We sell toys online and want a small camera quadcopter with propeller guards for beginners, mostly children from eight and their parents. They fly in living rooms, halls and calm gardens, take pictures, and hit walls. Most of our returns on such toys are for parts broken in the post or in the first hour, so it must survive a clumsy first flight, and a customer must be able to replace a propeller or guard with a small screwdriver.

It arrives assembled and lies flat in our carton. Play should go on with a spare battery that a child can change without tools, though nobody may reach the cell itself without one. Our spares and shipping papers cover 3.7 V lithium batteries, and we already pack a USB micro-B lead. It pairs with our 2.4 GHz handset, which is not part of this job.

The maker is a plastics moulder who also assembles small electronics. Each mould may have one side core at most. Assembly is by hand, with screwdrivers, soldering irons and small presses, and without wet glue.

| Item | Target or limit |
|---|---|
| Yearly volume | 100,000 |
| Size over everything | 380 x 380 x 80 mm at most |
| Flying mass with camera | 150 g at most |
| Payload besides the camera | 5 g |
| Brisk flight | 6 minutes, 14 W average at 3.7 V |
| Recharge from a 5 V, 500 mA port | within 2 hours |
| Flying flat into a wall at 1 m/s | no blade touches wall or guard |
| Flat fall of 0.3 m onto a hard floor | flies on, nothing bent |
| Standards | EN 71-1, EN IEC 62115 |
| Cost leaving the factory | about 14 US dollars, to sell at 45 |

# The design

**Six minutes from 14 W**

The flight time sets the rotors. I budget 112 g, but my piece-by-piece estimate comes to about 128 g before the leads, so I size for 130 g. Each rotor then carries 0.32 N in a hover. The ideal power is T^1.5/√(2ρA), which is 1.0 W for a 135 mm propeller and 2.0 W for a 65 mm one.

The small propeller could sit straight on a motor shaft and save a gear, a shaft and two bearings. But it doubles the draw. A hover that takes 11 W with large propellers would take some 22 W, and four-fifths of a 500 mAh cell (1.48 Wh) would last 4 minutes. So the propellers are large and geared. Brushless motors would turn them without gears, but each needs its own three-phase controller, which the cost aim doesn't allow. I take coreless brushed motors, 8.5 x 20 mm, bought with a brass pinion.

The 380 mm limit would admit propellers of about 155 mm. At 135 mm the flight time is already there, and some 20 mm stays free all round for padding in the carton. The rotors stand on a 160 mm square, which leaves 25 mm between neighbouring discs.

The gear pair has 9 and 56 teeth of module 0.4, so the ratio is 6.22 and the centres are 13 mm apart. At full throttle a rotor gives 0.55 N at 5,500 rpm and needs 5.6 mN m. The motor gives 0.77 mN m per ampere, less 0.1 A for its own friction, and the gears lose a tenth: (1.4 − 0.1) x 0.77 x 6.22 x 0.9 = 5.6 mN m at 1.4 A. A hover needs 3.4 mN m, and the lasting 1 A gives 3.9. Brisk flight needs more than a hover; the motors' heat over 6 minutes has to be worked out.

The tooth force is only 5.6/11.2 = 0.5 N, so a moulded acetal wheel runs dry on the brass. The 2 mm class stainless shaft turns in two bought bronze bushes at 0.56 m/s. Thrust passes from the propeller's cross screw through the shaft and its head to the gear hub, which bears on the lower bush.

**Walls and floors**

A full ring round each propeller protects best. It must stay inside 80 mm radius to miss its neighbour, and at 75 mm it takes 471 mm of bar. A bow over 87 degrees takes 134 mm. It can stand at 88.5 mm, 20 mm outside the blade tips, and a flat wall from the front or the side still meets it first. I choose the bow, on two spokes that pass about 16 mm under the tips. The price is an open gap of about 185 mm between the guards at nose and tail, and 136 mm at each side, where a chair leg can reach a blade. So can a child's hand or face: the gaps must be closed before release, at the cost of some weight and perhaps more moulds. A plain bar of the bow's section across the 185 mm would bend into the blades under a push of less than 1 N. A stiffer shape, its hold on guards that yield in a knock, and its weight have to be worked out.

For the fall I allow 20 N on each foot. At 130 g each foot has 96 mJ to absorb, which means about 9.6 mm of give; the battery hangs 10.3 mm above the floor. At the 150 g limit with 5 g of payload it takes 11.4 mm, and the battery strikes. The arm's give at 20 N isn't worked out yet. The foot is 77 mm from the arm's screw, so the root sees 1.54 N m. A plain screwed flange would put that into the screw. Instead the arm has a socket 17.3 mm long over a hollow well of the lower shell, where the moment becomes about 89 N at each end. A second socket on a stud 11.5 mm away stops the arm from swinging. The upper shell holds the arm's root down.

The arms lie at 37 degrees to the cross axis. At 45 degrees the same well would sit 27.7 mm from the centre line, right in the side wall.

One moulding for fuselage and arms would save screws, but one cracked arm would scrap it all. Separate arms can be replaced. Their slanted roots fit one diagonal only, so arms and covers come in two hands.

Arms, covers, guards and propellers are polypropylene, which bends where a stiffer plastic cracks. The arm is an open channel with 0.75 mm walls, closed below by a cover that carries the foot and a light. The fuselage shells are ABS, 0.9 to 1 mm thick, for stiffness and a glossy canopy.

At this volume every shape of my own in plastic is injection moulded: fifteen moulds, with draft on most walls. Only the lower shell, for its lens hole, and the propellers, for their cross screws, need a side core. The battery rails would need more, so windows in the bay's roof let the mould form the rail tops directly. The shafts are cold headed from wire.

**A battery that a child may pull out**

A loose cell on a lead is cheapest, but children pull on wires, and the cell must stay out of reach. So the cell lies in a case shut by three screws, with its charger and micro-B socket. The case slides into the tail on rails. A tongue in the bay's roof hooks behind its bulkhead with about 1 mm of overlap. A finger through a hole under the tail lifts the hook 1.6 mm, until a post in the upper shell stops it.

Two blades under the flight board enter the pack, so the aircraft has no battery leads. They are rated 10 A, and full throttle takes 6 A.

The flight board, 37 x 48 mm, stands on four posts above the bay. A blocked motor would draw 3.7/0.68 = 5.4 A through plugs rated 2 A, so each motor stage has a shunt, by which the controller holds the current to 2 A and then stops all four motors. Motor and light leads run inside the arms to keyed plugs. The camera sits in the nose on a three-core lead. The aerial is a 31 mm wire, a quarter wave at 2.4 GHz.

**Building and mending it**

Camera and flight board go into the lower shell first. Each arm is built aside: bushes, motor, shaft with gear, then the cover with its light. The arms drop over their wells and the leads are plugged in. Canopy, button and upper shell go on as one, held by four screws from below. Guards, propellers and battery follow. A propeller comes off with one screw, and a guard with one more. All screws are 1.4 x 5 mm except the propellers' 1.2 x 6 mm. Press fits, solder and self-adhesive foam do the rest, without wet glue.

The slant of the blades, and moulded pips on one hand of arm and propeller, tell the two hands apart. With shafts all alike a customer could still fit a propeller wrongly, and it would drive its corner down. So the shafts come in two hands too: the flat that clocks the propeller stands 45 degrees to one side of the cross hole on shaft A, and to the other side on shaft B. A wrong propeller slides on, but its screw then stands at 90 degrees to the hole, stops against the shaft 4.4 mm short and finds no thread. In the factory, a shaft in the wrong arm shows in the same way.

**Against the brief**

- **Size:** met, 340 x 338 x 70 mm within 380 x 380 x 80 mm.
- **Mass:** budget 112 g, estimate 128 g before leads. Both are under 150 g; to be weighed.
- **Payload:** to be tested. At 3.7 V I expect 185 g of thrust, 1.4 times the estimate with 5 g added.
- **Flight:** to be tested. 1.85 Wh at 14 W is 7.9 minutes to empty, or 6.3 on four-fifths of the charge.
- **Recharge:** to be tested. 500 mAh at 0.3 A is 100 minutes, and the current tapers at the end; if the whole passes 2 hours, the charger's current must rise.
- **Wall at 1 m/s:** missed by a little if one guard takes the whole knock. I estimate that it absorbs 57 mJ before a spoke meets the blade, which is √(2 x 0.057/0.13) = 0.94 m/s. A harder knock folds it. Before release the spokes must be stiffened until one guard takes, in a test, at least 0.5 x 0.155 x 1² = 78 mJ, for the 150 g limit and 5 g of payload; what that adds in weight and in load on the arm has to be worked out.
- **Propeller guards:** missed at nose, tail and sides, where a hand or face can reach a blade through the gaps.
- **Fall of 0.3 m:** to be tested, with no margin. I expect small spots of the arm root to start yielding at about 20 N. So the root must first be strengthened for a higher load, at which the arm's give keeps the battery off the floor.
- **Battery change:** needs no tool, and the lifted hook clears the lid by about 0.5 mm; to be tested with children.
- **Repairs:** met, one screw for a propeller and two for a guard.
- **Side cores:** met, one at most in a mould.
- **Standards:** to be tested to EN 71-1 and EN IEC 62115, once the gaps are closed.
- **Post:** not shown. The padding has to be designed and the packed carton dropped.
- **Handset:** open. The radio works at 2.4 GHz, but the buyer must still tell us the handset's protocol.
- **Cost:** not costed. Parts, moulds and labour must be priced against the 14 dollars. Brushed motors, a single cell, moulds with few side cores and nearly one size of screw serve it.

Three changes aren't in the model yet: it still has the open gaps between the guards, the spokes that aren't stiffened and the arm roots that aren't strengthened.

design.py (build123d, millimetres) builds the pieces and their assembly, and ends with product, the parts list, where each made piece names the folder of its shop programs. Its other words: bodies: what moves as one, the first standing still; joins: how the copies of a body hold; joints: a tree, each at 0 in the pose drawn; after: joints that move first; holds_by: the pair that keeps a setting, or hand, or load; stops: copies that meet at the end of a range; couples: gears, screws, belts and cables; followers: pushed along until they touch; cables: drawn only; order: each copy with the way it comes from, and how far; show: about six seconds of the product at work; comes_out: pulls right out; limbs: a latch, tab or flap that bends as part of its piece; yearly: how many are made in a year; spec: the ratings, loads, sizes and flows of such a product; drives: what moves each axis; tools: tool points with their payload; balances: it walks, flies, swims or balances. Part 1 of 2:

FILE: design.py
"""Toy camera quadcopter: four geared brushed drives, guards, slide-in battery. The nose points to +y."""
import functools
import math

from build123d import *


# Mouldings and screws
HULL_WALL, DECK_WALL, WALL, THIN = 1, 0.95, 0.9, 0.75  # sides of the lower and of the upper shell; the rest of the fuselage; arms, guards and battery lid
RIB = 1.1  # ribs and lips of the fuselage
PLAY = 0.2  # between mouldings that slide or nest
SCREW_D, SCREW_L = 1.4, 5
PILOT_R, CLEAR_R, BOSS_R, HEAD_ROOM_R = 0.55, 0.8, 1.6, 1.55

# Layout: side of x, side of y, angle at which the propeller stands. Seen from above, the first two rotors turn anticlockwise.
ROTOR = 80
ARM_ANGLE = 37
CORNERS = {"front right": (1, 1, 105), "rear left": (-1, -1, 171), "front left": (-1, 1, 125), "rear right": (1, -1, 66)}

# Fuselage: right half of each outline as (x, y, corner radius), from tail to nose
BELLY, SEAM, LEDGE, DECK = 14.5, 39.5, 41.5, 47
HULL = [(0, -68.3, 90), (23, -65.3, 6.5), (28.2, -26, 9), (21.8, -6, 6), (21.8, 7, 6), (28.4, 18, 6.5), (27.2, 49, 14), (22, 60, 14), (13.5, 68, 7)]
HULL_DRAFT, BELLY_R = 2.5, 3.5
DECK_EDGE = [(0, -62, 70), (17.3, -59.7, 4), (20.2, -37, 7), (15, -20, 6), (14, 6, 6), (16, 19, 5), (14, 44, 9), (11, 51, 9), (7, 56, 4)]
DECK_SLOT = [(2, -50.5, 1), (10, -50.5, 3), (11.2, -37, 2), (2, -37, 1)]  # one on each side
DECK_OPENINGS = [[(12, -29, 3), (16.5, 8, 6), (23, 18.5, 3), (23, 31.5, 2), (17.5, 32, 1.5), (17.5, 40, 2)], [(22.5, 48, 2), (18.5, 58, 5), (11.5, 64.5, 3)]]
SHELL_LIPS = [(20.05, 0.5, RIB, 8), (-20.05, 0.5, RIB, 8), (0, 66.25, 16, RIB)]  # x, y and size
NOTCH_EDGE = 27.6  # y of the arms' notches in the side walls
TAIL_CUT = -55  # where the battery's tail block meets the lower shell
CANOPY_EDGE = [(0, -55.2, 70), (13.2, -54.3, 5), (20.4, 8, 3), (26.2, 16, 4.5), (26.8, 48.5, 13), (21.4, 59.5, 13), (13.2, 67.3, 6)]
CANOPY_LEAN, CANOPY_EDGE_R = 12, 1.5
CROWN = [(-60, 51.2), (-35, 55.2), (-10, 57.4), (15, 58), (40, 56.4), (58, 53.1), (72, 48)]  # y, z on the centre line
CROWN_DROP = [(12, 1.2), (20, 3.8), (29, 10.5)]  # x, fall from the centre line
CANOPY_SCREWS, COLLAR_H = [(0, 44), (0, -33)], 1.2
BUTTON_Y, BUTTON_Z, BUTTON_R, TONGUE_W, TONGUE_ROOT, BUTTON_SLOT = -16.5, 57, 5.5, 6, -28, 0.6
BUTTON_FOOT = 54.2  # top of the button's sleeve, under the canopy

# Battery bay and pack
BAY_HALF, BAY_FRONT, BAY_ROOF, BAY_WALL, BAY_DRAFT = 15.1, 14, 21.1, 1.1, 0.6
TRAY_HALF, TRAY_FLOOR, TRAY_TOP, TRAY_WALL, FLANGE_T = 13.9, 10.3, 20.1, 0.9, 0.8
RAIL_TOP = TRAY_TOP - FLANGE_T - PLAY
RAILS = [[(-52.8, 3.6), (-45, 0), (-26.8, 0), (-26.2, 0.25)], [(-21.6, 0.5), (-20.4, 0), (-18.4, 0), (-17.8, 0.25)], [(-15.2, 0.5), (-14, 0), (11.4, 0)]]  # y, and fall from the top
ROOF_WINDOWS, ROOF_WINDOW_W = [(-52.8, -26), (-15.2, 6.5)], 23
CELL_T, CELL_W, CELL_L, CELL_Y, PAD_T = 7.5, 25, 37, -20, 2
PAD_SIZE = (14, 16, 2)  # width, length, corner radius
BULKHEAD = CELL_Y - CELL_L / 2 - 0.4 - TRAY_WALL  # rear face of the cell's room
FINGER_HOLE = [(11, -61.5, 4), (11, -47.8, 3), (5.8, -41.5, 3)]
CATCH_Y, CATCH_ROOT, CATCH_TIP, CATCH_W, CATCH_H, CATCH_BEND = BULKHEAD - PLAY, ROOF_WINDOWS[0][1], -51.6, 12, 1.3, 6.5
CATCH_STOP_Y, CATCH_STOP_R = -43, 1.1
CONTACT_X, CONTACT_W, CONTACT_PITCH, BLADE_T, BLADE_H, BLADE_L = 5.5, 9, 4, 0.6, 1.8, 4.5  # blade battery connector
PLUG_L, PLUG_H, SOCKET_L, SOCKET_H = 5, 10, 6, 2.8
USB_X, USB_W, USB_L, USB_H = -6.5, 7.5, 5, 2.5  # micro-B receptacle to USB 2.0, its mouth 6.9 x 1.85
PACK_BOARD_Z, PACK_BOARD_W, PACK_BOARD_REAR, PACK_BOARD_FRONT = 16.4, 24.8, 0.1, 12.7
CELL_PADS, CHARGE_LIGHT = [(4.2, 4), (8.8, 4), (-4, 1.8)], (-0.6, 8.6)  # plus, minus, thermistor
PACK_SCREWS = [(0, 3, PACK_BOARD_Z), (-10, -42.7, 18.7), (10, -42.7, 18.7)]  # x, y and top of the boss; the first holds the board too
POST_TOP = 20.5  # posts of the camera
CAMERA_SCREWS, CAMERA_Z, CAMERA_Y, LENS_R = [(-7.5, 49), (7.5, 49)], 26.5, 58.7, 3.5

# Flight board
BOARD_Z, BOARD_T, BOARD_W, BOARD_REAR, BOARD_FRONT = 27, 0.8, 37, -27, 21
BOARD_SCREWS = [(x, y) for x in (-13.8, 13.8) for y in (-23.8, 17.8)]
MOTOR_SOCKETS = [(15.4, 11), (-15.4, -17), (-15.4, 11), (15.4, -17)]
LIGHT_SOCKETS = [(15.8, 4.4), (-15.8, -10.4), (-15.8, 4.4), (15.8, -10.4)]
CAMERA_SOCKET, BAROMETER, AERIAL = (-7.4, 18.2), (15.2, -3), (-16.8, -3.4)
AERIAL_D, AERIAL_L, AERIAL_H = 0.6, 31, 10  # a quarter wave at 2.4 GHz
SWITCH_H, SWITCH_TRAVEL, STEM_GAP, BUTTON_BEND = 9.5, 0.25, 0.4, 3.35
PH = dict(pins=2, pitch=2, length=5.9, width=4.5, height=6, plug=8)  # JST PH
PICO = dict(pins=2, pitch=1.25, length=4.25, width=3.2, height=4.2, plug=5.6)  # Molex PicoBlade
PICO_3 = dict(PICO, pins=3, length=5.5)

# Arm, drawn about its rotor axis with x pointing outward
ARM_SEAM, ARM_CEILING, ARM_DRAFT, PANEL_DEPTH = 24, 38.3, 3, 0.45
ARM_HALF, ARM_TAPER = 6.6, 0.06  # half width at x = -20, and its growth toward the root
ARM_ROOT, ARM_SLANT = -70.7, 30  # root and outer end are cut at this slant
ARM_END, ARM_END_SLOPE = -20, 42
PANELS = [[(-66, -5.6, 1.8), (-49.7, -4.6, 1.5), (-42.8, 4.2, 0.9), (-60.3, 5.3, 3)], [(-46, -4.4, 0.9), (-24.2, -3.1, 3), (-21.8, 3, 2.6), (-39.3, 4, 2)]]
EYE_X, EYE_R, WELL_R, SOCKET_FOOT, WEB_ANGLE, WEB_T = -74, 3.4, 2.45, 21, 32, 0.8
STUD, STUD_R, STUD_TOP, STUD_PLAY = (-68, 9.8), 2, 28, 0.06
NECK = [(-19.5, -6.3, 0), (-9, -12.3, 0), (-9, 12.3, 0), (-19.5, 6.3, 0)]  # blends the arm into its pod
MARK_R, ARM_MARK, BLADE_MARK = 0.7, (-29, 0), 9  # a pip tells arm B and its propeller from A
POD_R, POD_RIM, POD_DECK, RIM_T, POD_FLOOR = 15.5, 36, 32.5, 1, 20.5
LUG_X, LUG_R, LUG_TOP = 17.4, 2.3, 31
TOWER_R, TOWER_TOP, TOWER_FOOT = 2.8, 52, 30.1
SLEEVE_R, SLEEVE_TOP = 5.45, 54.5
COVER_SCREWS, EAR_T = [(LUG_X, 0), (-27, 0)], 1.9
COVER_WALL, COVER_KNEE, COVER_HEEL, COVER_SETBACK = 0.8, -42, 22.4, 1
FOOT_X, FOOT_L, FOOT_W, FOOT_DRAFT, FOOT_RIBS = 3, 8, 5, 4, 23.5
FOOT_FIN = [(6, 1.5), (7.2, 1.5), (13, POD_FLOOR + 0.3), (8, POD_FLOOR + 0.3)]
LIGHT_X, LIGHT_Z, LIGHT_L, LIGHT_W, LIGHT_PITCH = -52, 26, 24, 5.5, 19.5
LIGHT_PADS = [(-7.2, 1.35), (-7.2, -1.35)]
LENS_L, LENS_W = 12, 4.5

# Drive
MODULE, PINION_TEETH, GEAR_TEETH, SHIFT, BACKLASH = 0.4, 9, 56, 0.4, 0.1
MOTOR_X = -MODULE * (PINION_TEETH + GEAR_TEETH) / 2
MOTOR_D, MOTOR_L, MOTOR_SHAFT, MOTOR_OUT, MOTOR_Z = 8.5, 20, 1, 5, 30.7
PINION_Z, PINION_H, GEAR_Z, GEAR_FACE = 26, 3.3, 26.4, 2.4
BUSH_BORE, BUSH_D, BUSH_L, BUSH_FLANGE_D, BUSH_FLANGE_T = 2, 3.5, 2, 4.5, 0.5
END_FLOAT, MOTOR_FLOAT = 0.3, 0.25
GRIP, CRUSH = 0.06, 0.09  # interference on the diameter: of press fits, and of crush ribs
JOURNAL_D, SEAT_D, SHAFT_HEAD_D, SHAFT_FOOT, SHAFT_TOP, PIN_Z = 1.96, 2.1, 3.2, 24.8, 59, 57.5
SHAFT_HEAD_H, PAD_GAP, FLAT_Y, FLAT_Z, FLAT_TURN = 0.9, 0.25, 0.7, 56.2, 45
GEAR_HUB_TOP = TOWER_FOOT - BUSH_FLANGE_T - END_FLOAT / 2
HUB_FOOT = TOWER_TOP + BUSH_FLANGE_T + END_FLOAT / 2

# Propeller: blade sections as (radius, y and z of the leading edge, y and z of the trailing edge, camber, thickness)
PROP_R, HUB_R, HUB_TOP = 67.5, 3.6, 70
BLADE = [(0, 6.6, 68.9, -19, 54.6, 1.5, 1.2), (10, 6.5, 68.7, -17.8, 56.4, 1.5, 1.05), (22, 6.3, 68.4, -15.2, 58.8, 1.4, 0.9), (37, 6, 68.1, -11.8, 61.6, 1.1, 0.85), (53, 5.6, 67.8, -8.2, 64.1, 0.8, 0.8), (69, 5.2, 67.5, -4.6, 66, 0.5, 0.8)]
BLADE_PLAN = [(0.3, -4.8, 0), (3.4, -5.6, 6), (20.5, -15.2, 6), (PROP_R, -4.5, 4.6), (PROP_R, 4.8, 3.6), (4, 6.2, 6), (0.3, 4.8, 0)]
PIN_D, PIN_L, PIN_SEAT = 1.2, 6, 2.6  # cross screw

# Guard
BOW_R, BALL_R, BALL_ANGLE, BALL_Z = 88.5, 1.9, 43.5, 68
BOW = [(0, 57, 2, 2.7), (13, 57.2, 2, 2.7), (26, 58.7, 2.1, 2.8), (33, 61.4, 1.9, 2.5), (37.5, 64.9, 1.7, 2.1), (41, 67.5, 1.5, 1.8), (BALL_ANGLE, BALL_Z, 1.4, 1.6)]  # angle, z, width, height
SPOKE_ROOT, SPOKE_ANGLE, SPOKE_W = (12.2, 8.7), 24.5, 4.2
SPOKE = [(0, 34.2, 3.2), (8, 34.2, 4), (20, 35.3, 4.2), (35, 39.6, 4), (50, 45.9, 3.6), (63, 52.9, 3), (73.6, 58.5, 2.2)]  # run from the root, z, depth
FLARE, FLARE_T, FLARE_ROLL = [(69.5, 56.4, 3.9), (72, 57.7, 4.9), (73.6, 58.5, 8.2)], 1.5, 9  # blends a spoke into the bow: run, z, width
GUARD_ARC, PEG_AT, PEG_ANGLE, PEG_R, PEG_L = 47, 9, 35, 1.25, 2.6
GUARD_EYE_R, GUARD_EYE_TOP, GUARD_FLANGE, GUARD_FINGER = 2.7, 34.8, 1.8, 2.4

ON_Z = (Align.CENTER, Align.CENTER, Align.MIN)


def tan(degrees):
    return math.tan(math.radians(degrees))


def polar(radius, degrees):
    return radius * math.cos(math.radians(degrees)), radius * math.sin(math.radians(degrees))


def both_sides(half):
    """A whole outline from its right half."""
    return half + [(-x, y, r) for x, y, r in half[::-1] if x]


def oblong(x, y, length, width, r=0):
    return [(x + i * length / 2, y + j * width / 2, r) for i, j in ((-1, -1), (1, -1), (1, 1), (-1, 1))]


def outline(corners, z, inset=0):
    """The face at height z within corners (x, y, radius), which run anticlockwise, moved in by inset."""
    points, bends = [Vector(x, y, z) for x, y, _ in corners], []
    for k, point in enumerate(points):
        come, go = (point - points[k - 1]).normalized(), (points[(k + 1) % len(points)] - point).normalized()
        turn = math.atan2(come.cross(go).Z, come.dot(go))
        inward, side = Vector(0, 0, 1).cross(come + go).normalized(), math.copysign(1, turn)
        point += inward * (inset / math.cos(turn / 2))
        r = corners[k][2] and max(corners[k][2] - side * inset, 0.2)
        reach = r * math.tan(abs(turn) / 2)
        bends.append((point - come * reach, point + inward * (side * r * (1 / math.cos(turn / 2) - 1)), point + go * reach, r))
    edges = []
    for k, (start, middle, end, r) in enumerate(bends):
        edges += [Edge.make_three_point_arc(start, middle, end)] if r else []
        edges.append(Edge.make_line(end, bends[(k + 1) % len(bends)][0]))
    return Face(Wire(edges))


def prism(corners, z0, z1, draft=0, inset=0):
    """The outline, moved in by inset, drawn from z0 up or down to z1; it narrows on the way by the draft angle."""
    with BuildPart() as solid:
        if draft:
            loft([outline(corners, z0, inset), outline(corners, z1, inset + abs(z1 - z0) * tan(draft))], ruled=True)
        else:
            extrude(outline(corners, z0, inset), amount=z1 - z0, dir=(0, 0, 1))
    return solid.part


def turned(*profile, arc=360):
    """The profile (r, z) revolved about z."""
    with BuildPart() as solid:
        with BuildSketch(Plane.XZ.rotated((0, 0, -arc / 2 if arc < 360 else 0))):
            with BuildLine():
                Polyline(*profile, close=True)
            make_face()
        revolve(axis=Axis.Z, revolution_arc=arc)
    return solid.part


def post(r, z0, z1, draft=0.6):
    """A round post or core pin from its root at z0 to its tip of radius r at z1."""
    return turned((0, z0), (r + abs(z1 - z0) * tan(draft), z0), (r, z1), (0, z1))


def pilot(mouth, floor):
    """The pilot hole of a screw, with its lead-in."""
    way = math.copysign(1, floor - mouth)
    return turned((0, mouth), (PILOT_R + 0.2, mouth), (PILOT_R + 0.02, mouth + 0.3 * way), (PILOT_R - 0.03, floor), (0, floor))


def bar(points, width, plane=Plane.XZ):
    """A side view, given as points on the plane, drawn to both sides of it."""
    with BuildPart() as solid:
        with BuildSketch(plane):
            with BuildLine():
                Polyline(*points, close=True)
            make_face()
        extrude(amount=width / 2, both=True)
    return solid.part


def arm_place(corner):
    sx, sy, _ = CORNERS[corner]
    return Location((sx * ROTOR, sy * ROTOR, 0), (0, 0, math.degrees(math.atan2(sy * tan(ARM_ANGLE), sx))))


def arm_half(x):
    return ARM_HALF + (ARM_END - x) * ARM_TAPER


def arm_plan(x0, x1):
    return [(x0, -arm_half(x0), 0), (x1, -arm_half(x1), 0), (x1, arm_half(x1), 0), (x0, arm_half(x0), 0)]


ARM_SCREWS = [tuple((arm_place(corner) * Pos(EYE_X, 0)).position)[:2] for corner in CORNERS]
ARM_STUDS = [tuple((arm_place(corner) * Pos(STUD[0], sx * sy * STUD[1])).position)[:2] for corner, (sx, sy, _) in CORNERS.items()]


# ---------------------------------------------------------------- fuselage

@functools.cache
def hull(inset=0, top=SEAM, bottom=BELLY):
    """The fuselage below its seam, or with an inset the room in it."""
    with BuildPart() as body:
        add(prism(both_sides(HULL), top, bottom + inset, HULL_DRAFT, inset - (top - SEAM) * tan(HULL_DRAFT)))
        fillet(body.faces().sort_by(Axis.Z)[0].edges(), BELLY_R - inset)
    return body.part


def tail_plane(forward=0, draft=1):
    return Plane((0, TAIL_CUT + forward, SEAM), z_dir=(0, 1, tan(draft)))


def bay(grow=0):
    """The battery channel in the belly, open below and behind."""
    return prism(oblong(0, BAY_FRONT - 45, 2 * BAY_HALF, 90), BAY_ROOF + grow, BELLY - 1, -BAY_DRAFT, -grow)


@functools.cache
def lower_room():
    with BuildPart() as room:
        add(hull(HULL_WALL, SEAM + 1, BELLY + WALL - HULL_WALL))
        split(bisect_by=tail_plane(1.2 * HULL_WALL), keep=Keep.TOP)
        add(bay(BAY_WALL), mode=Mode.SUBTRACT)
    return room.part


def along_bay(side_view, x0, x1, draft0, draft1):
    """A side view (y, z), drawn across each side of the bay from x0 to x1 at the belly; the drafts lean these faces outward as they rise."""
    rise = BAY_ROOF + BAY_WALL + 1 - BELLY
    section = bar([(x0, BELLY), (x1, BELLY), (x1 + rise * tan(draft1), BELLY + rise), (x0 + rise * tan(draft0), BELLY + rise)], 140)
    right = bar(side_view, 40, Plane.YZ) & section
    return [right, right.mirror(Plane.YZ)]


def rails():
    """The rails on which the pack's flanges slide. A ramp leads up to them from the belly, and a short one after each bridge of the roof."""
    tops = [[(y, RAIL_TOP - fall) for y, fall in rail] for rail in RAILS]
    return [part for top in tops for part in along_bay(top + [(y, z - 1) for y, z in top[::-1]], TRAY_HALF + PLAY + 0.05, BAY_HALF + 0.5, -BAY_DRAFT, 0)]


def rail_windows():
    """Windows in the bay's roof, through which the mould forms the tops of the rails."""
    over, windows = BAY_ROOF + BAY_WALL + 0.5, []
    for rail in RAILS:
        top = [(y, RAIL_TOP - fall) for y, fall in rail]
        ends = [(y + way * (over - z) * tan(3), over) for (y, z), way in ((top[-1], 1), (top[0], -1))]
        windows += along_bay(top + ends, TRAY_HALF, BAY_HALF, -3, BAY_DRAFT)
    return windows


def arm_notches():
    """The notches in which the arms' roots lie; their sharp edges are squared off."""
    with BuildPart() as notch:
        add(prism(arm_plan(-84, -50), POD_FLOOR, SEAM + 1, -0.6, -0.15))
        split(bisect_by=root_plane().offset(-1), keep=Keep.TOP)
    return [arm_place(corner) * (notch.part if sx == sy else notch.part.mirror(Plane.XZ)) + prism(oblong(sx * 27.5, sy * (NOTCH_EDGE + 1), 4, 2), POD_FLOOR, SEAM + 1, -0.6) for corner, (sx, sy, _) in CORNERS.items()]


def tail_notch():
    """The rear wall is cut down between its corners; the battery's tail block covers it."""
    return prism(oblong(0, TAIL_CUT + 0.5, 36, 4), BAY_ROOF + 3.5, SEAM + 1, -3)


def plug_notch():
    return prism(oblong(CONTACT_X, BAY_FRONT - 1.5, CONTACT_W, 7), BOARD_Z - PLUG_H - PLAY, BAY_ROOF + BAY_WALL + 0.5, -3, -PLAY)


def lens_hole(length=6):
    with BuildPart() as hole:
        with Locations(Location((0, HULL[-1][1] - 3, CAMERA_Z), (-90, 0, 0))):
            add(post(LENS_R + 0.3, length, 0, 1))
    return hole.part


@functools.cache
def make_lower_shell():
    roof, floor = BAY_ROOF + BAY_WALL, BELLY + WALL
    with BuildPart() as shell:
        add(hull())
        split(bisect_by=tail_plane(), keep=Keep.TOP)
        add(lower_room(), mode=Mode.SUBTRACT)
        add(bay(), mode=Mode.SUBTRACT)
        add(rail_windows(), mode=Mode.SUBTRACT)
        add(rails())
        add(plug_notch(), mode=Mode.SUBTRACT)
        add(bar([(TAIL_CUT, BAY_ROOF - 0.1), (TAIL_CUT + 1.6, BAY_ROOF - 0.1), (TAIL_CUT, BAY_ROOF + 0.9)], 2 * BAY_HALF, Plane.YZ), mode=Mode.SUBTRACT)  # lead-in of the roof
        # windows in the bay's roof; the rear one leaves the catch's tongue standing
        with BuildSketch(Plane.XY.offset(BAY_ROOF - 0.5)):
            for y0, y1 in ROOF_WINDOWS:
                with Locations((0, (y0 + y1) / 2)):
                    RectangleRounded(ROOF_WINDOW_W, y1 - y0, 1.5)
            with Locations((0, CATCH_ROOT)):
                Rectangle(CATCH_W, CATCH_ROOT - CATCH_TIP, align=(Align.CENTER, Align.MAX), mode=Mode.SUBTRACT)
        extrude(amount=BAY_WALL + 1, mode=Mode.SUBTRACT)
        # the catch's hook drops square behind the pack's bulkhead, and the pack's nose lifts it by its ramp
        hook = [(0, 0.2), (0, -CATCH_H), (-0.6, -CATCH_H), (-0.6 - CATCH_H / tan(28), 0), (-0.6 - CATCH_H / tan(28), 0.2)]
        add(bar([(CATCH_Y + y, BAY_ROOF + z) for y, z in hook], CATCH_W, Plane.YZ))
        # chevron vents under the nose
        with BuildSketch(Plane.XY.offset(BELLY - 0.5)):
            with Locations(*[Location((side * 10, y), (0, 0, side * 30)) for side in (-1, 1) for y in (26.5, 32, 37.5, 43, 57)]):
                SlotOverall(15, 3.5)
        extrude(amount=WALL + 1, mode=Mode.SUBTRACT)
        add([*arm_notches(), tail_notch()], mode=Mode.SUBTRACT)
        # each arm stands on a screw well and a stud, which ribs tie to each other and to the side wall
        for (x, y), (u, v) in zip(ARM_SCREWS, ARM_STUDS):
            ties = [Pos(a + math.copysign(5, a), b) * prism(oblong(0, 0, 10, RIB), POD_FLOOR - PLAY, floor - 0.2, -0.6) for a, b in ((x, y), (u, v))]
            add([tie & hull(WALL / 2) for tie in ties])
            add(Location(((x + u) / 2, (y + v) / 2), (0, 0, math.degrees(math.atan2(v - y, u - x)))) * prism(oblong(0, 0, math.hypot(u - x, v - y), WALL), POD_FLOOR - PLAY, floor - 0.2, -0.6))
        with Locations(*ARM_STUDS):
            add(turned((0, floor - 0.2), (STUD_R + 0.12, floor - 0.2), (STUD_R, STUD_TOP - 0.4), (STUD_R - 0.3, STUD_TOP), (0, STUD_TOP)))
            add(post(STUD_R - WALL - 0.13, STUD_TOP + 1, floor), mode=Mode.SUBTRACT)
        with Locations(*ARM_SCREWS):
            add(turned((0, floor - 0.2), (WELL_R + 0.22, floor - 0.2), (WELL_R, ARM_CEILING - 0.4), (WELL_R - 0.4, ARM_CEILING), (0, ARM_CEILING)))
            add(post(HEAD_ROOM_R, BELLY - 1, ARM_CEILING - WALL), mode=Mode.SUBTRACT)
            add(post(CLEAR_R, ARM_CEILING - 2, SEAM, 0), mode=Mode.SUBTRACT)
        for x, y in BOARD_SCREWS:  # the rear posts stand on the bay's roof, the front ones on the floor
            with Locations((x, y)):
                add(post(BOSS_R, (roof if y < 0 else floor) - 0.2, BOARD_Z))
                add(pilot(BOARD_Z, BOARD_Z - (4.8 if y < 0 else 8)), mode=Mode.SUBTRACT)
            if y > 0:
                add(prism(oblong(x, (BAY_FRONT + 0.5 + y - 1) / 2, RIB, y - 1 - BAY_FRONT - 0.5), roof, floor - 0.2, -0.6))
        # a rib backs the flight board under the power switch
        prop = [(-BAY_HALF, roof - 0.2), (BAY_HALF, roof - 0.2), (2.5, BOARD_Z - PLAY), (-2.5, BOARD_Z - PLAY)]
        add(Pos(0, BUTTON_Y) * bar(prop, 3) & prism(oblong(0, BUTTON_Y, 2 * BAY_HALF + 2, RIB), BOARD_Z, roof - 0.5, -0.6))
        add(prism(oblong(CONTACT_X, BAY_FRONT + PLUG_L + 2 * PLAY + 1.2, RIB, 2.4), BOARD_Z - PLUG_H + 3, floor - 0.2, -0.6))  # backs the battery plug
        with Locations(*CAMERA_SCREWS):
            add(post(BOSS_R, floor - 0.2, POST_TOP))
            add(pilot(POST_TOP, floor), mode=Mode.SUBTRACT)
        add(prism(oblong(0, CAMERA_Y + 2, 8, WALL), POST_TOP, floor - 0.2, -0.6))  # rib under the camera's head
        add(lens_hole(), mode=Mode.SUBTRACT)
    return shell.part


@functools.cache
def deck_body():
    """The outside of the upper shell: a short skirt and the bevelled band up to the deck."""
    with BuildPart() as body:
        loft([outline(both_sides(HULL), SEAM), outline(both_sides(HULL), LEDGE, 0.05), outline(both_sides(DECK_EDGE), DECK)], ruled=True)
    return body.part


def deck_room(wall=DECK_WALL):
    with BuildPart() as room:
        loft([outline(both_sides(HULL), SEAM - 1, wall), outline(both_sides(HULL), LEDGE - 0.55 * wall, wall + 0.05), outline(both_sides(DECK_EDGE), DECK - min(wall, WALL), 0.45 * wall)], ruled=True)
    return room.part


@functools.cache
def make_upper_shell():
    seat = SEAM - PANEL_DEPTH
    with BuildPart() as shell:
        add(deck_body())
        add(deck_room(), mode=Mode.SUBTRACT)
        for opening in DECK_OPENINGS:
            add(prism(both_sides(opening), SEAM, DECK + 1), mode=Mode.SUBTRACT)
        slot = prism(DECK_SLOT, SEAM, DECK + 1)
        add([slot, slot.mirror(Plane.YZ)], mode=Mode.SUBTRACT)
        with Locations((0, CATCH_STOP_Y)):  # stops the battery's catch before a finger can overbend it
            add(post(CATCH_STOP_R, DECK - WALL + 0.2, BAY_ROOF + BAY_WALL + (CATCH_ROOT - CATCH_STOP_Y + CATCH_STOP_R) * tan(CATCH_BEND) + 0.02))
        room = deck_room(WALL / 2)
        for corner in CORNERS:  # ribs from each boss to the rim, which bear on the arm's root
            for turn in (-32, 32):
                add(arm_place(corner) * Location((EYE_X, 0), (0, 0, turn)) * prism(oblong(6.5, 0, 11, WALL), SEAM, DECK, -0.6) & room)
        for x, y in ARM_SCREWS[:2]:  # struts between the left and right bosses
            half = [(abs(x), DECK), (abs(x), SEAM), (abs(x) - 3, SEAM), (abs(x) - 10, DECK - 3)]
            add(Pos(0, y) * bar(half + [(-u, z) for u, z in half[::-1]], 3) & prism(oblong(0, y, 2 * abs(x) + 2, RIB), SEAM - 1, DECK + 1, -0.6) & deck_room(WALL / 4))
        for x, y in ARM_SCREWS:  # bosses that enter the arms' eyes
            add(Pos(x, y) * turned((0, seat), (BOSS_R - 0.3, seat), (BOSS_R, seat + 0.3), (BOSS_R + 0.09, DECK), (0, DECK)) & room)
            with Locations((x, y)):
                add(pilot(seat, seat + (4.3 if y > 0 else 5.9)), mode=Mode.SUBTRACT)
        for x, y, length, width in SHELL_LIPS:
            add(prism(oblong(x, y, length, width), SEAM - 1.5, LEDGE + 0.5, -0.6))
        with Locations(*CANOPY_SCREWS):  # collars that centre the canopy's posts
            add(turned((BOSS_R + 0.1, DECK - 0.2), (BOSS_R + 1.1, DECK - 0.2), (BOSS_R + 1.05, DECK + COLLAR_H), (BOSS_R + 0.4, DECK + COLLAR_H), (BOSS_R + 0.1, DECK + COLLAR_H - 0.3)))
            add(post(CLEAR_R, DECK - 2, DECK + 2, 0), mode=Mode.SUBTRACT)
    return shell.part


@functools.cache
def dome(depth=0):
    """All that lies under the canopy's crowned top, sunk by depth."""
    sections = []
    for y, z in CROWN:
        half = [(x - depth * 2 * drop / x * 0.8, z - drop - depth) for x, drop in CROWN_DROP]
        arch = [Vector(-x, y, h) for x, h in half[::-1]] + [Vector(0, y, z - depth)] + [Vector(x, y, h) for x, h in half]
        feet = [arch[-1], Vector(arch[-1].X, y, 30), Vector(arch[0].X, y, 30), arch[0]]
        sections.append(Face(Wire([Edge.make_spline(arch, parameters=[-29, -20, -12, 0, 12, 20, 29]), *(Edge.make_line(a, b) for a, b in zip(feet, feet[1:]))])))
    with BuildPart() as body:
        loft(sections)
    return body.part


@functools.cache
def canopy_body(inset=0):
    with BuildPart() as body:
        add(prism(both_sides(CANOPY_EDGE), LEDGE - 0.5 - inset, 59, CANOPY_LEAN, inset * (1.03 - tan(CANOPY_LEAN))))
        add(dome(inset * 1.01), mode=Mode.INTERSECT)
        fillet(max(body.faces(), key=lambda face: face.center().Z + face.area / 1000).edges(), CANOPY_EDGE_R - inset)
    return body.part


def keyhole(grow=0):
    """The power button and its tongue, seen from above."""
    with BuildPart() as body:
        with BuildSketch(Plane.XY.offset(BUTTON_Z - 3)):
            with Locations((0, BUTTON_Y)):
                Circle(BUTTON_R + grow)
                Rectangle(TONGUE_W + 2 * grow, BUTTON_Y - TONGUE_ROOT + grow / 6, align=(Align.CENTER, Align.MAX))
        extrude(amount=5)
    return body.part


@functools.cache
def make_canopy():
    with BuildPart() as canopy:
        add(canopy_body())
        add(canopy_body(WALL), mode=Mode.SUBTRACT)
        add(deck_body(), mode=Mode.SUBTRACT)
        add(keyhole(BUTTON_SLOT), mode=Mode.SUBTRACT)
        for (x, y), top in zip(CANOPY_SCREWS, (55.3, 54.9)):
            with Locations((x, y)):
                add(turned((0, DECK), (BOSS_R - 0.3, DECK), (BOSS_R, DECK + 0.3), (BOSS_R + 0.08, top), (0, top)))
                add(pilot(DECK, top - 0.4), mode=Mode.SUBTRACT)
        with Locations(CANOPY_SCREWS[1]):  # shoulder that clamps the button's sleeve
            add(turned((1.2, BUTTON_FOOT), (2.4, BUTTON_FOOT), (2.4, BUTTON_FOOT + 0.8), (1.2, BUTTON_FOOT + 0.8)))
    return canopy.part


@functools.cache
def make_power_button():
    sleeve_y, foot, sleeve_r = CANOPY_SCREWS[1][1], DECK + COLLAR_H, BOSS_R + 0.2
    with BuildPart() as button:
        add(keyhole())
        add(dome(), mode=Mode.INTERSECT)
        add(dome(WALL + 0.1), mode=Mode.SUBTRACT)
        with BuildSketch(Plane.XY.offset(BUTTON_Z - 0.6)):  # raised ring and bar, by which a finger finds the button
            with Locations((0, BUTTON_Y)):
                Circle(3.5)
                Circle(2.5, mode=Mode.SUBTRACT)
                with Locations((0, -2.4)):
                    Rectangle(2.8, 4, mode=Mode.SUBTRACT)
                    Rectangle(1, 5)
        extrude(amount=0.95)
        with Locations((0, BUTTON_Y)):  # stem over the switch
            add(post(0.85, BUTTON_Z - 0.5, BOARD_Z + BOARD_T + SWITCH_H + STEM_GAP, 0.8))
        # the tongue's root steps down to a sleeve on the canopy's post
        add(bar([(sleeve_y, BUTTON_FOOT - 1.2), (TONGUE_ROOT + 1.2, BUTTON_FOOT - 1.2), (TONGUE_ROOT + 1.2, BUTTON_FOOT + 1.2), (TONGUE_ROOT, BUTTON_FOOT + 1.2), (TONGUE_ROOT, BUTTON_FOOT), (sleeve_y, BUTTON_FOOT)], TONGUE_W, Plane.YZ))
        with Locations((0, sleeve_y)):
            add(post(sleeve_r + 1.05, BUTTON_FOOT, foot))
            add(post(sleeve_r, foot, BUTTON_FOOT), mode=Mode.SUBTRACT)
    return button.part


# ---------------------------------------------------------------- battery pack

def tray_body(inset=0):
    """The tail block and the long trough in front of it, or with an inset the room in them."""
    front, rear = BAY_FRONT - PLAY, TAIL_CUT - 4
    with BuildPart() as body:
        add(hull(inset, SEAM - PLAY + inset, TRAY_FLOOR))
        split(bisect_by=tail_plane(-0.02 - 1.1 * inset, -1), keep=Keep.BOTTOM)
        add(prism(oblong(0, (front + rear) / 2, 2 * TRAY_HALF, front - rear, 1.5), TRAY_TOP + inset, TRAY_FLOOR + inset, 1, inset * (1 - tan(1))))
    return body.part


def block_mouth(length=3):
    """The tail block is open toward the shell, above the trough."""
    return prism(oblong(0, TAIL_CUT - 2 + length / 2, 39, length), TRAY_TOP, SEAM + 1, -3)


PACK_FRONT, PACK_BOARD_TOP = BAY_FRONT - PLAY, PACK_BOARD_Z + BOARD_T
CONTACT_Z = PACK_BOARD_TOP + SOCKET_H / 2


def port_notches():
    """The battery socket and the charging socket fill these notches in the pack's front wall."""
    return [prism(oblong(x, PACK_FRONT - 0.4, width, 2), PACK_BOARD_TOP - 0.1, TRAY_TOP + 1, -3, -0.15) for x, width in ((CONTACT_X, CONTACT_W), (USB_X, USB_W))]


def pack_plan(rear):
    """The pack over its flanges, which taper at the nose."""
    return both_sides([(BAY_HALF - PLAY, rear, 0), (BAY_HALF - PLAY, PACK_FRONT - 4, 0), (TRAY_HALF - 0.4, PACK_FRONT, 0)])


@functools.cache
def make_battery_tray():
    root, inside = TRAY_FLOOR + TRAY_WALL - 0.2, 2 * TRAY_HALF - 1
    with BuildPart() as tray:
        add(tray_body())
        add(prism(pack_plan(TAIL_CUT - 1), TRAY_TOP, TRAY_TOP - FLANGE_T))  # flanges that slide on the rails
        add(tray_body(TRAY_WALL), mode=Mode.SUBTRACT)
        add(block_mouth(), mode=Mode.SUBTRACT)
        # a bulkhead shuts the cell's room off from the finger hole; ribs stop the cell and carry the board
        add(prism(oblong(0, BULKHEAD + TRAY_WALL / 2, inside, TRAY_WALL), TRAY_TOP, root, -0.6))
        for side, width in ((-1, 8), (1, 3.6)):  # the cell's leads pass between them
            add(prism(oblong(side * (inside - width) / 2, PACK_BOARD_REAR - 0.2 - THIN / 2, width, THIN), PACK_BOARD_TOP, root, -0.6))
        for x in (USB_X, CONTACT_X + CONTACT_W / 2):
            add(prism(oblong(x, PACK_BOARD_FRONT - 0.7, THIN, 2.4), PACK_BOARD_Z, root, -0.6))
        for x, y, top in PACK_SCREWS:
            with Locations((x, y)):
                add(post(BOSS_R, root, top))
                add(pilot(top, root + 0.4), mode=Mode.SUBTRACT)
        add(port_notches(), mode=Mode.SUBTRACT)
        add(prism(both_sides(FINGER_HOLE), TRAY_FLOOR - 0.5, root + 0.7), mode=Mode.SUBTRACT)  # a finger lifts the catch through it, and draws the pack
    return tray.part


def lid_wells():
    """Place and underside of each screw well of the lid."""
    return [(x, y, top + BOARD_T * (k == 0)) for k, (x, y, top) in enumerate(PACK_SCREWS)]


@functools.cache
def make_battery_lid():
    top, lip_x, ear_y = TRAY_TOP + THIN, TRAY_HALF - TRAY_WALL - THIN / 2 - 0.1, PACK_SCREWS[1][1] - 3
    with BuildPart() as lid:
        add(prism(pack_plan(ear_y), TRAY_TOP, top))
        chamfer(lid.edges().group_by(Axis.Y)[-1].sort_by(Axis.Z)[-1], 0.3)
        add(prism(oblong(0, BULKHEAD - 5, CATCH_W + 2, 10, 0.5), TRAY_TOP - 1, top + 1), mode=Mode.SUBTRACT)  # the catch's hook drops in here
        with Locations(*[(side * lip_x, (BULKHEAD + PACK_FRONT) / 2) for side in (-1, 1)]):  # lips that locate and stiffen it
            add(prism(oblong(0, 0, THIN, PACK_FRONT - BULKHEAD - 4), TRAY_TOP + 0.2, TRAY_TOP - 1.2, 1))
        for x, y, foot in lid_wells():
            with Locations((x, y)):
                add(post(HEAD_ROOM_R + THIN, TRAY_TOP + 0.2, foot))
                add(post(HEAD_ROOM_R, top + 1, foot + THIN), mode=Mode.SUBTRACT)
                add(post(CLEAR_R, foot - 1, top, 0), mode=Mode.SUBTRACT)
        with Locations(CHARGE_LIGHT):  # the charge light shines through it
            add(post(0.6, top + 1, TRAY_TOP - 1, 0), mode=Mode.SUBTRACT)
    return lid.part


def make_cell_pad():
    with BuildPart() as pad:  # the lid squeezes it by a third, and the cell can still swell
        add(prism(oblong(0, 0, *PAD_SIZE), 0, PAD_T))
    return pad.part


def make_cell():
    with BuildPart() as cell:
        with Locations((0, -2, 0)):
            Box(CELL_W, CELL_L - 4, CELL_T, align=ON_Z)
        fillet(cell.edges(), 1.5)
        with Locations((0, CELL_L / 2 - 2.5, CELL_T / 2)):
            Box(CELL_W - 4, 5, 4)  # protection board under its tape
    return cell.part


def make_battery_socket():
    with BuildPart() as socket:
        Box(CONTACT_W, SOCKET_L, SOCKET_H, align=(Align.CENTER, Align.MAX, Align.MIN))
        slot = both_sides([(BLADE_T / 2 + 0.02, -BLADE_L - 0.3, 0), (BLADE_T / 2 + 0.02, -0.8, 0), (BLADE_T / 2 + 0.5, 0, 0)])
        with GridLocations(CONTACT_PITCH, 0, 2, 1):
            add(prism(slot, 0, SOCKET_H), mode=Mode.SUBTRACT)
    return socket.part


def make_battery_plug():
    with BuildPart() as plug:  # hangs under the flight board; without its solder tails
        Box(CONTACT_W, PLUG_L, PLUG_H, align=(Align.CENTER, Align.MIN, Align.MAX))
        with BuildSketch(Plane.XZ):
            with Locations((0, CONTACT_Z - 0.1 - BOARD_Z)), GridLocations(CONTACT_PITCH, 0, 2, 1):
                Rectangle(BLADE_T, BLADE_H)
        extrude(amount=BLADE_L)
        chamfer(plug.edges().group_by(Axis.Y)[0], 0.2)
    return plug.part


def make_charging_socket():
    with BuildPart() as socket:  # without its solder tails
        Box(USB_W, USB_L, USB_H, align=(Align.CENTER, Align.MAX, Align.MIN))
        with BuildSketch(Plane.XZ):
            with Locations((0, USB_H / 2)):
                mouth = Rectangle(6.9, 1.85)
                chamfer(mouth.vertices().group_by(Axis.Y)[0], 0.7)
                with Locations((0, 0.3)):
                    Rectangle(5, 0.6, mode=Mode.SUBTRACT)  # tongue
        extrude(amount=3.5, mode=Mode.SUBTRACT)
    return socket.part


def make_pack_board():
    with BuildPart() as board:  # carries both sockets and the charger
        with BuildSketch():
            with Locations((0, (PACK_BOARD_FRONT + PACK_BOARD_REAR) / 2)):
                RectangleRounded(PACK_BOARD_W, PACK_BOARD_FRONT - PACK_BOARD_REAR, 1)
            with Locations(PACK_SCREWS[0][:2]):
                Circle(CLEAR_R, mode=Mode.SUBTRACT)
        extrude(amount=BOARD_T)
    return board.part


# ---------------------------------------------------------------- arms

def root_plane(side=1):
    """The slanted cut at the arm's root; the faces that it leaves look up (1) or down (-1)."""
    return Plane((ARM_ROOT, 0, ARM_SEAM), z_dir=(1, -tan(ARM_SLANT), -side * tan(3)))


def beam(inset=0):
    """The arm between fuselage and pod, or with an inset the room in it."""
    x, y = polar(math.sin(math.radians(ARM_END_SLOPE)), -ARM_SLANT)
    end = Plane((ARM_END, 0, SEAM), z_dir=(x, y, math.cos(math.radians(ARM_END_SLOPE))))
    with BuildPart() as body:
        add(prism(arm_plan(-82, 0), ARM_SEAM - inset, ARM_CEILING if inset else SEAM, ARM_DRAFT, inset * (1 - tan(ARM_DRAFT))))
        split(bisect_by=end.offset(-inset), keep=Keep.BOTTOM)
        if not inset:
            chamfer([e for e in body.faces().sort_by(Axis.Z)[-1].edges() if e.length > 30], 0.5)
        # on the stud's side a slanted end wall runs on to the eye; the other side is open for the leads
        end_wall = Plane((EYE_X - 0.5, 0, ARM_SEAM), z_dir=(*polar(1, -45), -tan(3)))
        corner = split(body.part, end_wall.offset(inset), Keep.TOP, mode=Mode.PRIVATE) & prism(oblong(EYE_X + 15, 7.5, 30, 20), POD_FLOOR, SEAM + 1)
        split(bisect_by=root_plane().offset(-inset), keep=Keep.TOP)
        if inset:
            add(prism(oblong(EYE_X + 10, 10, 30, 20), POD_FLOOR, SEAM + 1), mode=Mode.SUBTRACT)
        add(corner)
    return body.part


def duct(inset=0):
    """The duct for the motor's leads, on the inboard side of its sleeve."""
    top, foot = SLEEVE_TOP - inset - 0.05, POD_DECK - 2 * inset
    with BuildPart() as body:
        loft([outline(oblong(MOTOR_X - 5.2, 0, 8, 5.6, 1.6), foot, inset), outline(oblong(MOTOR_X - 4.2, 0, 4.4, 4.4, 1.6), top, inset)], ruled=True)
    return body.part


def sleeve_notches():
    """The four notches in the top of the motor's sleeve."""
    with BuildPart() as notches:
        for turn, floor in ((0, 51), (90, 46), (180, 52.4), (270, 46)):
            with Locations(Location((MOTOR_X, 0), (0, 0, turn))):
                add(prism(oblong(5.7, 0, 3.2, 1.4), floor, SLEEVE_TOP + 1, -3))
    return notches.part


@functools.cache
def arm_room():
    under_deck = POD_DECK - THIN
    with BuildPart() as room:
        add(beam(THIN))
        add(post(POD_R - THIN - 0.15, ARM_SEAM - THIN, under_deck, 1))
        add(prism(NECK, ARM_SEAM - THIN, under_deck - 0.4, ARM_DRAFT, THIN * (1 - tan(ARM_DRAFT))) + prism(oblong(-9, 0, 4, 20), ARM_SEAM - THIN, under_deck - 0.4, ARM_DRAFT))
        add(duct(THIN))
        with Locations((MOTOR_X, 0)):
            with Locations(Rot(0, 0, 125), Rot(0, 0, -125)):  # the sleeve reaches down behind its inboard ribs
                add(turned((4, POD_DECK), (SLEEVE_R + 0.3, POD_DECK), (SLEEVE_R + 0.45, SEAM), (4, SEAM), arc=50), mode=Mode.SUBTRACT)
            add(post(SLEEVE_R - THIN, under_deck - 0.5, SLEEVE_TOP - THIN, 0.85))
    return room.part


@functools.cache
def make_arm_a():
    rim_r, seat_r, motor_end = POD_R - 0.2, BUSH_D / 2 + 0.1, MOTOR_Z + MOTOR_L
    with BuildPart() as arm:
        add(turned((0, ARM_SEAM), (POD_R, ARM_SEAM), (rim_r, POD_RIM - 0.3), (rim_r - 0.3, POD_RIM), (rim_r - RIM_T + 0.1, POD_RIM), (rim_r - RIM_T, POD_DECK), (0, POD_DECK)))
        add(turned((12, POD_DECK), (17, POD_DECK), (17, POD_RIM + 1), (12, POD_RIM + 1), arc=2 * GUARD_ARC + 2), mode=Mode.SUBTRACT)  # the guard completes the rim
        add(beam())
        add(prism(NECK, ARM_SEAM, POD_DECK - 0.2, ARM_DRAFT))
        add(duct())
        with Locations((MOTOR_X, 0)):
            add(turned((0, POD_DECK - 0.5), (SLEEVE_R + 0.34, POD_DECK - 0.5), (SLEEVE_R, SLEEVE_TOP - 0.4), (SLEEVE_R - 0.4, SLEEVE_TOP), (0, SLEEVE_TOP)))
        add(prism([(POD_R - 2, -2.8, 0), (LUG_X + LUG_R, -LUG_R, 2), (LUG_X + LUG_R, LUG_R, 2), (POD_R - 2, 2.8, 0)], ARM_SEAM, LUG_TOP, 1))
        add(prism([(MOTOR_X + 4, -0.55, 0), (0, -0.55, 0), (0, 0.55, 0), (MOTOR_X + 4, 0.55, 0)], POD_DECK - 0.5, 45, 0.5))  # web from sleeve to tower
        with Locations(Rot(0, 0, 100), Rot(0, 0, -100)):  # ribs on the deck
            add(bar([(0, POD_DECK - 0.5), (rim_r - 0.6, POD_DECK - 0.5), (rim_r - 0.6, POD_DECK + 1.6), (6, POD_DECK + 1.6), (0, POD_DECK + 5)], THIN))
        add(arm_room(), mode=Mode.SUBTRACT)
        # the tower carries both bushes
        add(turned((0, TOWER_FOOT), (TOWER_R + 0.15, TOWER_FOOT), (TOWER_R + 0.2, POD_DECK - 0.4), (TOWER_R, TOWER_TOP), (0, TOWER_TOP)))
        deep = BUSH_L + 0.3
        add(turned((0, TOWER_FOOT), (seat_r + 0.1, TOWER_FOOT), (seat_r, TOWER_FOOT + 0.3), (seat_r - 0.03, TOWER_FOOT + deep), (seat_r - 0.25, TOWER_FOOT + deep), (seat_r - 0.5, TOWER_TOP - deep),
                   (seat_r - 0.03, TOWER_TOP - deep), (seat_r, TOWER_TOP - 0.3), (seat_r + 0.1, TOWER_TOP), (0, TOWER_TOP)), mode=Mode.SUBTRACT)
        # six crush ribs hold each bush, whose flange the gear or the propeller keeps in
        crest = (BUSH_D - CRUSH) / 2
        for mouth, way in ((TOWER_FOOT, 1), (TOWER_TOP, -1)):
            with PolarLocations(0, 6):
                add(bar([(seat_r + 0.2, mouth + way * 0.05), (crest, mouth + way * 0.4), (crest, mouth + way * (deep + 0.1)), (seat_r + 0.2, mouth + way * (deep + 0.1))], 0.5))
        # four crush ribs hold the motor's can straight and stop it
        crest, wall_r = (MOTOR_D - CRUSH) / 2, SLEEVE_R - 0.3
        with Locations((MOTOR_X, 0)), PolarLocations(0, 4, 45):
            add(bar([(wall_r, POD_DECK + 0.1), (crest, POD_DECK + 1.3), (crest, motor_end), (3.3, motor_end), (3.2, SLEEVE_TOP - 0.5), (wall_r - 0.2, SLEEVE_TOP - 0.5)], 2) & prism(oblong(4, 0, 4, 0.8), SLEEVE_TOP, POD_DECK, 0.7))
        add(sleeve_notches(), mode=Mode.SUBTRACT)
        for panel in PANELS:
            add(prism(panel, SEAM - PANEL_DEPTH, SEAM + 0.1, -20, 0.1), mode=Mode.SUBTRACT)
        # the eye at the root is a long socket on a screw well of the lower shell: it takes the arm's bending, and a web ties it to the open side's wall
        add(Location((EYE_X, 0), (0, 0, -WEB_ANGLE)) * prism(oblong(11, 0, 18, WEB_T), ARM_SEAM, ARM_CEILING + 0.2, -0.5) & beam())
        add(Pos(EYE_X, 0) * post(EYE_R + 0.15, ARM_CEILING + 0.2, ARM_SEAM) & beam(THIN))
        with Locations((EYE_X, 0)):
            add(turned((0, SOCKET_FOOT), (EYE_R + 0.1, SOCKET_FOOT), (EYE_R + 0.15, ARM_SEAM), (EYE_R, SEAM), (0, SEAM)))
            add(turned((0, SOCKET_FOOT), (WELL_R + 0.45, SOCKET_FOOT), (WELL_R + 0.16 + STUD_PLAY, SOCKET_FOOT + 0.4), (WELL_R + STUD_PLAY, ARM_CEILING), (0, ARM_CEILING)), mode=Mode.SUBTRACT)
            add(turned((0, SEAM - PANEL_DEPTH), (BOSS_R + 0.15, SEAM - PANEL_DEPTH), (BOSS_R + 0.45, SEAM), (0, SEAM)), mode=Mode.SUBTRACT)
            add(post(CLEAR_R, ARM_CEILING - 1, SEAM, 0), mode=Mode.SUBTRACT)
        with Locations(STUD):  # a second socket, on the stud beside the well, keeps the arm from swinging
            bore = STUD_R + STUD_PLAY
            add(turned((0, SOCKET_FOOT), (bore + 0.88, SOCKET_FOOT), (bore + 0.92, ARM_SEAM), (bore + 0.86, STUD_TOP), (0, STUD_TOP)))
            add(turned((0, SOCKET_FOOT), (bore + 0.32, SOCKET_FOOT), (bore + 0.07, SOCKET_FOOT + 0.4), (bore, STUD_TOP), (0, STUD_TOP)), mode=Mode.SUBTRACT)
        with Locations(COVER_SCREWS[1]):
            add(post(BOSS_R, ARM_CEILING + 0.2, ARM_SEAM + 1.5))
            add(pilot(ARM_SEAM + 1.5, ARM_SEAM + 8), mode=Mode.SUBTRACT)
        with Locations((LUG_X, 0)):
            add(pilot(ARM_SEAM, LUG_TOP - 3.5), mode=Mode.SUBTRACT)
            add(pilot(LUG_TOP, LUG_TOP - 3.5), mode=Mode.SUBTRACT)
        with Locations(polar(PEG_AT, PEG_ANGLE), polar(PEG_AT, -PEG_ANGLE)):  # sockets of the guard's pegs
            add(post(PEG_R + 0.1 + THIN, POD_DECK - 0.2, POD_DECK - PEG_L, 1))
            add(post(PEG_R + 0.1, POD_DECK - PEG_L - 1, POD_DECK + 1, 0), mode=Mode.SUBTRACT)
    return arm.part


def make_arm_b():
    with BuildPart() as arm:
        add(make_arm_a())
        mirror(about=Plane.XZ, mode=Mode.REPLACE)
        with Locations(ARM_MARK):
            add(post(MARK_R, SEAM - PANEL_DEPTH - 0.1, SEAM - 0.1, 15))
    return arm.part

@functools.cache
def cover_body(inset=0):
    """Arm cover, pod floor and foot, or with an inset the room in them."""
    top, low = ARM_SEAM + inset, POD_FLOOR + inset
    with BuildPart() as body:
        add(prism(arm_plan(-82, -8), top, low, 8, inset * (1 - tan(8))))
        add(bar([(COVER_KNEE, low), (ARM_END, COVER_HEEL + inset), (-5, COVER_HEEL + inset), (-5, 15), (COVER_KNEE, 15)], 30), mode=Mode.SUBTRACT)
        split(bisect_by=root_plane(-1).offset(COVER_SETBACK - inset), keep=Keep.TOP)
        add(prism(NECK, top, COVER_HEEL + inset, 8, inset * (1 - tan(8))))
        r = POD_R - inset
        add(turned((0, top), (r, top), (r - 0.2, 22.4 + 0.4 * inset), (r - 1.8 + 0.6 * inset, low), (0, low)))
        add(prism(oblong(FOOT_X, 0, FOOT_L, FOOT_W, 1.3), inset, low + 0.5, -FOOT_DRAFT, inset * (1 - tan(FOOT_DRAFT))))
    return body.part


@functools.cache
def make_arm_cover_a():
    floor, seat = POD_FLOOR + COVER_WALL, ARM_SEAM + 1.5
    with BuildPart() as cover:
        add(cover_body())
        add(prism([(POD_R - 2, -2.8, 0), (LUG_X + LUG_R, -LUG_R, 2), (LUG_X + LUG_R, LUG_R, 2), (POD_R - 2, 2.8, 0)], ARM_SEAM, ARM_SEAM - EAR_T, 2))
        add(bar(FOOT_FIN, 3) & prism(oblong(10, 0, 12, 1), 1, POD_FLOOR + 0.4, -0.6))  # fin on the foot's outer side
        add(cover_body(COVER_WALL), mode=Mode.SUBTRACT)
        with Locations(Rot(0, 0, 0), Rot(0, 0, 110), Rot(0, 0, -110)):  # lips that centre it in the pod
            add(turned((POD_R - 2, floor - 0.3), (POD_R - 1.5, floor - 0.3), (POD_R - 0.7, 22.8), (POD_R - 1.1, ARM_SEAM - 0.3), (POD_R - 1.1, ARM_SEAM + 0.8), (POD_R - 1.4, ARM_SEAM + 1.2), (POD_R - 1.95, ARM_SEAM + 1.2), arc=16))
        with Locations(COVER_SCREWS[1]):  # screw well
            add(post(WELL_R, COVER_HEEL, seat))
            add(post(HEAD_ROOM_R, POD_FLOOR, seat - WALL), mode=Mode.SUBTRACT)
        with Locations(*COVER_SCREWS):
            add(post(CLEAR_R, POD_FLOOR, seat + 1, 0), mode=Mode.SUBTRACT)
        # the light board rests on a screw boss and a pin
        with Locations((LIGHT_X + LIGHT_PITCH / 2, 0)):
            add(post(BOSS_R, floor - 0.2, LIGHT_Z))
            add(pilot(LIGHT_Z, floor), mode=Mode.SUBTRACT)
        with Locations((LIGHT_X - LIGHT_PITCH / 2, 0)):
            add(turned((0, floor - 0.2), (1.25, floor - 0.2), (1.2, LIGHT_Z), (0.7, LIGHT_Z), (0.7, LIGHT_Z + 1.1), (0.4, LIGHT_Z + 1.4), (0, LIGHT_Z + 1.4)))
        add(prism(oblong(LIGHT_X, 0, LENS_L, LENS_W, 2), POD_FLOOR - 1, floor + 0.5, 0, GRIP / 2), mode=Mode.SUBTRACT)
        add(prism(oblong(MOTOR_X - 3.5, 0, 1, 4.5), MOTOR_Z - MOTOR_FLOAT, COVER_HEEL + COVER_WALL - 0.2, -0.7))  # keeps the motor from creeping down
        # a collar and six ribs carry the foot
        collar = oblong(FOOT_X, 0, FOOT_L + 3, FOOT_W + 3, 2.8)
        add(prism(collar, floor, FOOT_RIBS))
        with Locations(*[Rot(0, 0, turn) for turn in range(30, 360, 60)]):
            add(bar([(0, floor), (POD_R - 1.6, floor), (POD_R - 0.6, 22.6), (POD_R - 0.6, FOOT_RIBS), (0, FOOT_RIBS)], 1))
        add(prism(collar, floor, FOOT_RIBS + 1, 0, COVER_WALL), mode=Mode.SUBTRACT)
        # a rib in the foot ends just under the shaft's head, and keeps the cross holes in line while the propeller is off
        add(prism(oblong(-2.2, 0, 3.8, COVER_WALL), SHAFT_FOOT - SHAFT_HEAD_H - PAD_GAP, COVER_WALL / 2, -0.5) & (cover_body(COVER_WALL / 2) + prism(collar, floor, ARM_SEAM, 0, 0.2)))
        for turn in (60, 120, 180, 240, 300):  # vents under the gear
            with Locations(Rot(0, 0, turn)):
                add(turned((7.5, POD_FLOOR - 1), (13.2, POD_FLOOR - 1), (13.2, floor + 0.1), (7.5, floor + 0.1), arc=47), mode=Mode.SUBTRACT)
    return cover.part


def make_arm_cover_b():
    with BuildPart() as cover:
        add(make_arm_cover_a())
        mirror(about=Plane.XZ, mode=Mode.REPLACE)
    return cover.part


def make_lens():
    with BuildPart() as lens:
        add(prism(oblong(0, 0, LENS_L, LENS_W, 2), 0, -COVER_WALL))
        chamfer(lens.edges().group_by(Axis.Z)[0], 0.25)
        add(prism(oblong(0, 0, LENS_L + 3, LENS_W + 2, 2), 0, WALL))
        with GridLocations(LENS_L, 0, 2, 1):  # the light board stops these pins, should the lens be pushed in
            add(post(0.6, WALL - 0.2, LIGHT_Z - POD_FLOOR - COVER_WALL - 0.25, 1))
    return lens.part


def make_light_board():
    with BuildPart() as board:
        with BuildSketch():
            RectangleRounded(LIGHT_L, LIGHT_W, 1)
            with GridLocations(LIGHT_PITCH, 0, 2, 1):
                Circle(CLEAR_R, mode=Mode.SUBTRACT)
        extrude(amount=BOARD_T)
    return board.part


# ---------------------------------------------------------------- drives

def toothed(teeth, shift, tip_r, z, phase=0):
    """The face of a spur gear with involute teeth of 20 degrees."""
    pitch_r = MODULE * teeth / 2
    base_r, root_r = pitch_r * math.cos(math.radians(20)), pitch_r - MODULE * (1.25 - shift)
    involute = lambda r: math.tan(a := math.acos(min(base_r / r, 1))) - a
    thick = MODULE * (math.pi / 2 + 2 * shift * tan(20)) - BACKLASH / 2
    half = lambda r: math.degrees(thick / (2 * pitch_r) + involute(pitch_r) - involute(r))
    start_r, edges = max(base_r, root_r), []
    at = lambda r, angle: Vector(*polar(r, angle), z)
    for k in range(teeth):
        middle = (k + phase) * 360 / teeth
        for side in (-1, 1):
            edges.append(Edge.make_three_point_arc(*(at(r, middle + side * half(r)) for r in (start_r, (start_r + tip_r) / 2, tip_r))))
            if start_r > root_r:
                edges.append(Edge.make_line(*(at(r, middle + side * half(r)) for r in (root_r, start_r))))
        edges.append(Edge.make_line(at(tip_r, middle - half(tip_r)), at(tip_r, middle + half(tip_r))))
        edges.append(Edge.make_line(at(root_r, middle + half(root_r)), at(root_r, middle + 360 / teeth - half(root_r))))
    return Face(Wire(edges))


@functools.cache
def make_main_gear():
    bore, web = (SEAT_D - GRIP) / 2, GEAR_Z + (GEAR_FACE - WALL) / 2
    with BuildPart() as gear:
        extrude(toothed(GEAR_TEETH, -SHIFT, MODULE * (GEAR_TEETH / 2 + 1 - SHIFT), GEAR_Z, 0.5), amount=GEAR_FACE, dir=(0, 0, 1))
        add(post(9.7, GEAR_Z - 1, web, 2), mode=Mode.SUBTRACT)
        add(post(9.7, GEAR_Z + GEAR_FACE + 1, web + WALL, 2), mode=Mode.SUBTRACT)
        add(turned((0, SHAFT_FOOT), (2.15, SHAFT_FOOT), (2.2, web + WALL / 2), (2.15, GEAR_HUB_TOP), (0, GEAR_HUB_TOP)))
        fillet([edge for z in (web, web + WALL) for edge in gear.edges().filter_by_position(Axis.Z, z - 0.01, z + 0.01).filter_by(GeomType.CIRCLE)], 0.35)
        add(turned((0, SHAFT_FOOT), (bore + 0.3, SHAFT_FOOT), (bore, SHAFT_FOOT + 0.3), (bore, GEAR_HUB_TOP - 0.3), (bore + 0.3, GEAR_HUB_TOP), (0, GEAR_HUB_TOP)), mode=Mode.SUBTRACT)
        with Locations((0, 0, web)), PolarLocations(6.3, 6):
            Cylinder(2.55, 3, mode=Mode.SUBTRACT)
    return gear.part


def make_pinion():
    bore = MOTOR_SHAFT / 2
    with BuildPart() as pinion:  # the motor is bought with it
        extrude(toothed(PINION_TEETH, SHIFT, 2.3, 0), amount=PINION_H, dir=(0, 0, 1))
        add(turned((0, 0), (bore + 0.2, 0), (bore, 0.3), (bore, PINION_H - 0.3), (bore + 0.2, PINION_H), (0, PINION_H)), mode=Mode.SUBTRACT)
    return pinion.part


def shaft_profile(journal_d=JOURNAL_D):
    head, seat, journal = SHAFT_HEAD_D / 2, SEAT_D / 2, journal_d / 2
    return [(0, SHAFT_FOOT - SHAFT_HEAD_H), (head - 0.25, SHAFT_FOOT - SHAFT_HEAD_H), (head, SHAFT_FOOT - 0.65), (head, SHAFT_FOOT), (seat + 0.15, SHAFT_FOOT), (seat, SHAFT_FOOT + 0.15), (seat, GEAR_HUB_TOP - 0.6),
            (journal, GEAR_HUB_TOP - 0.3), (journal, SHAFT_TOP - 0.3), (journal - 0.3, SHAFT_TOP), (0, SHAFT_TOP)]
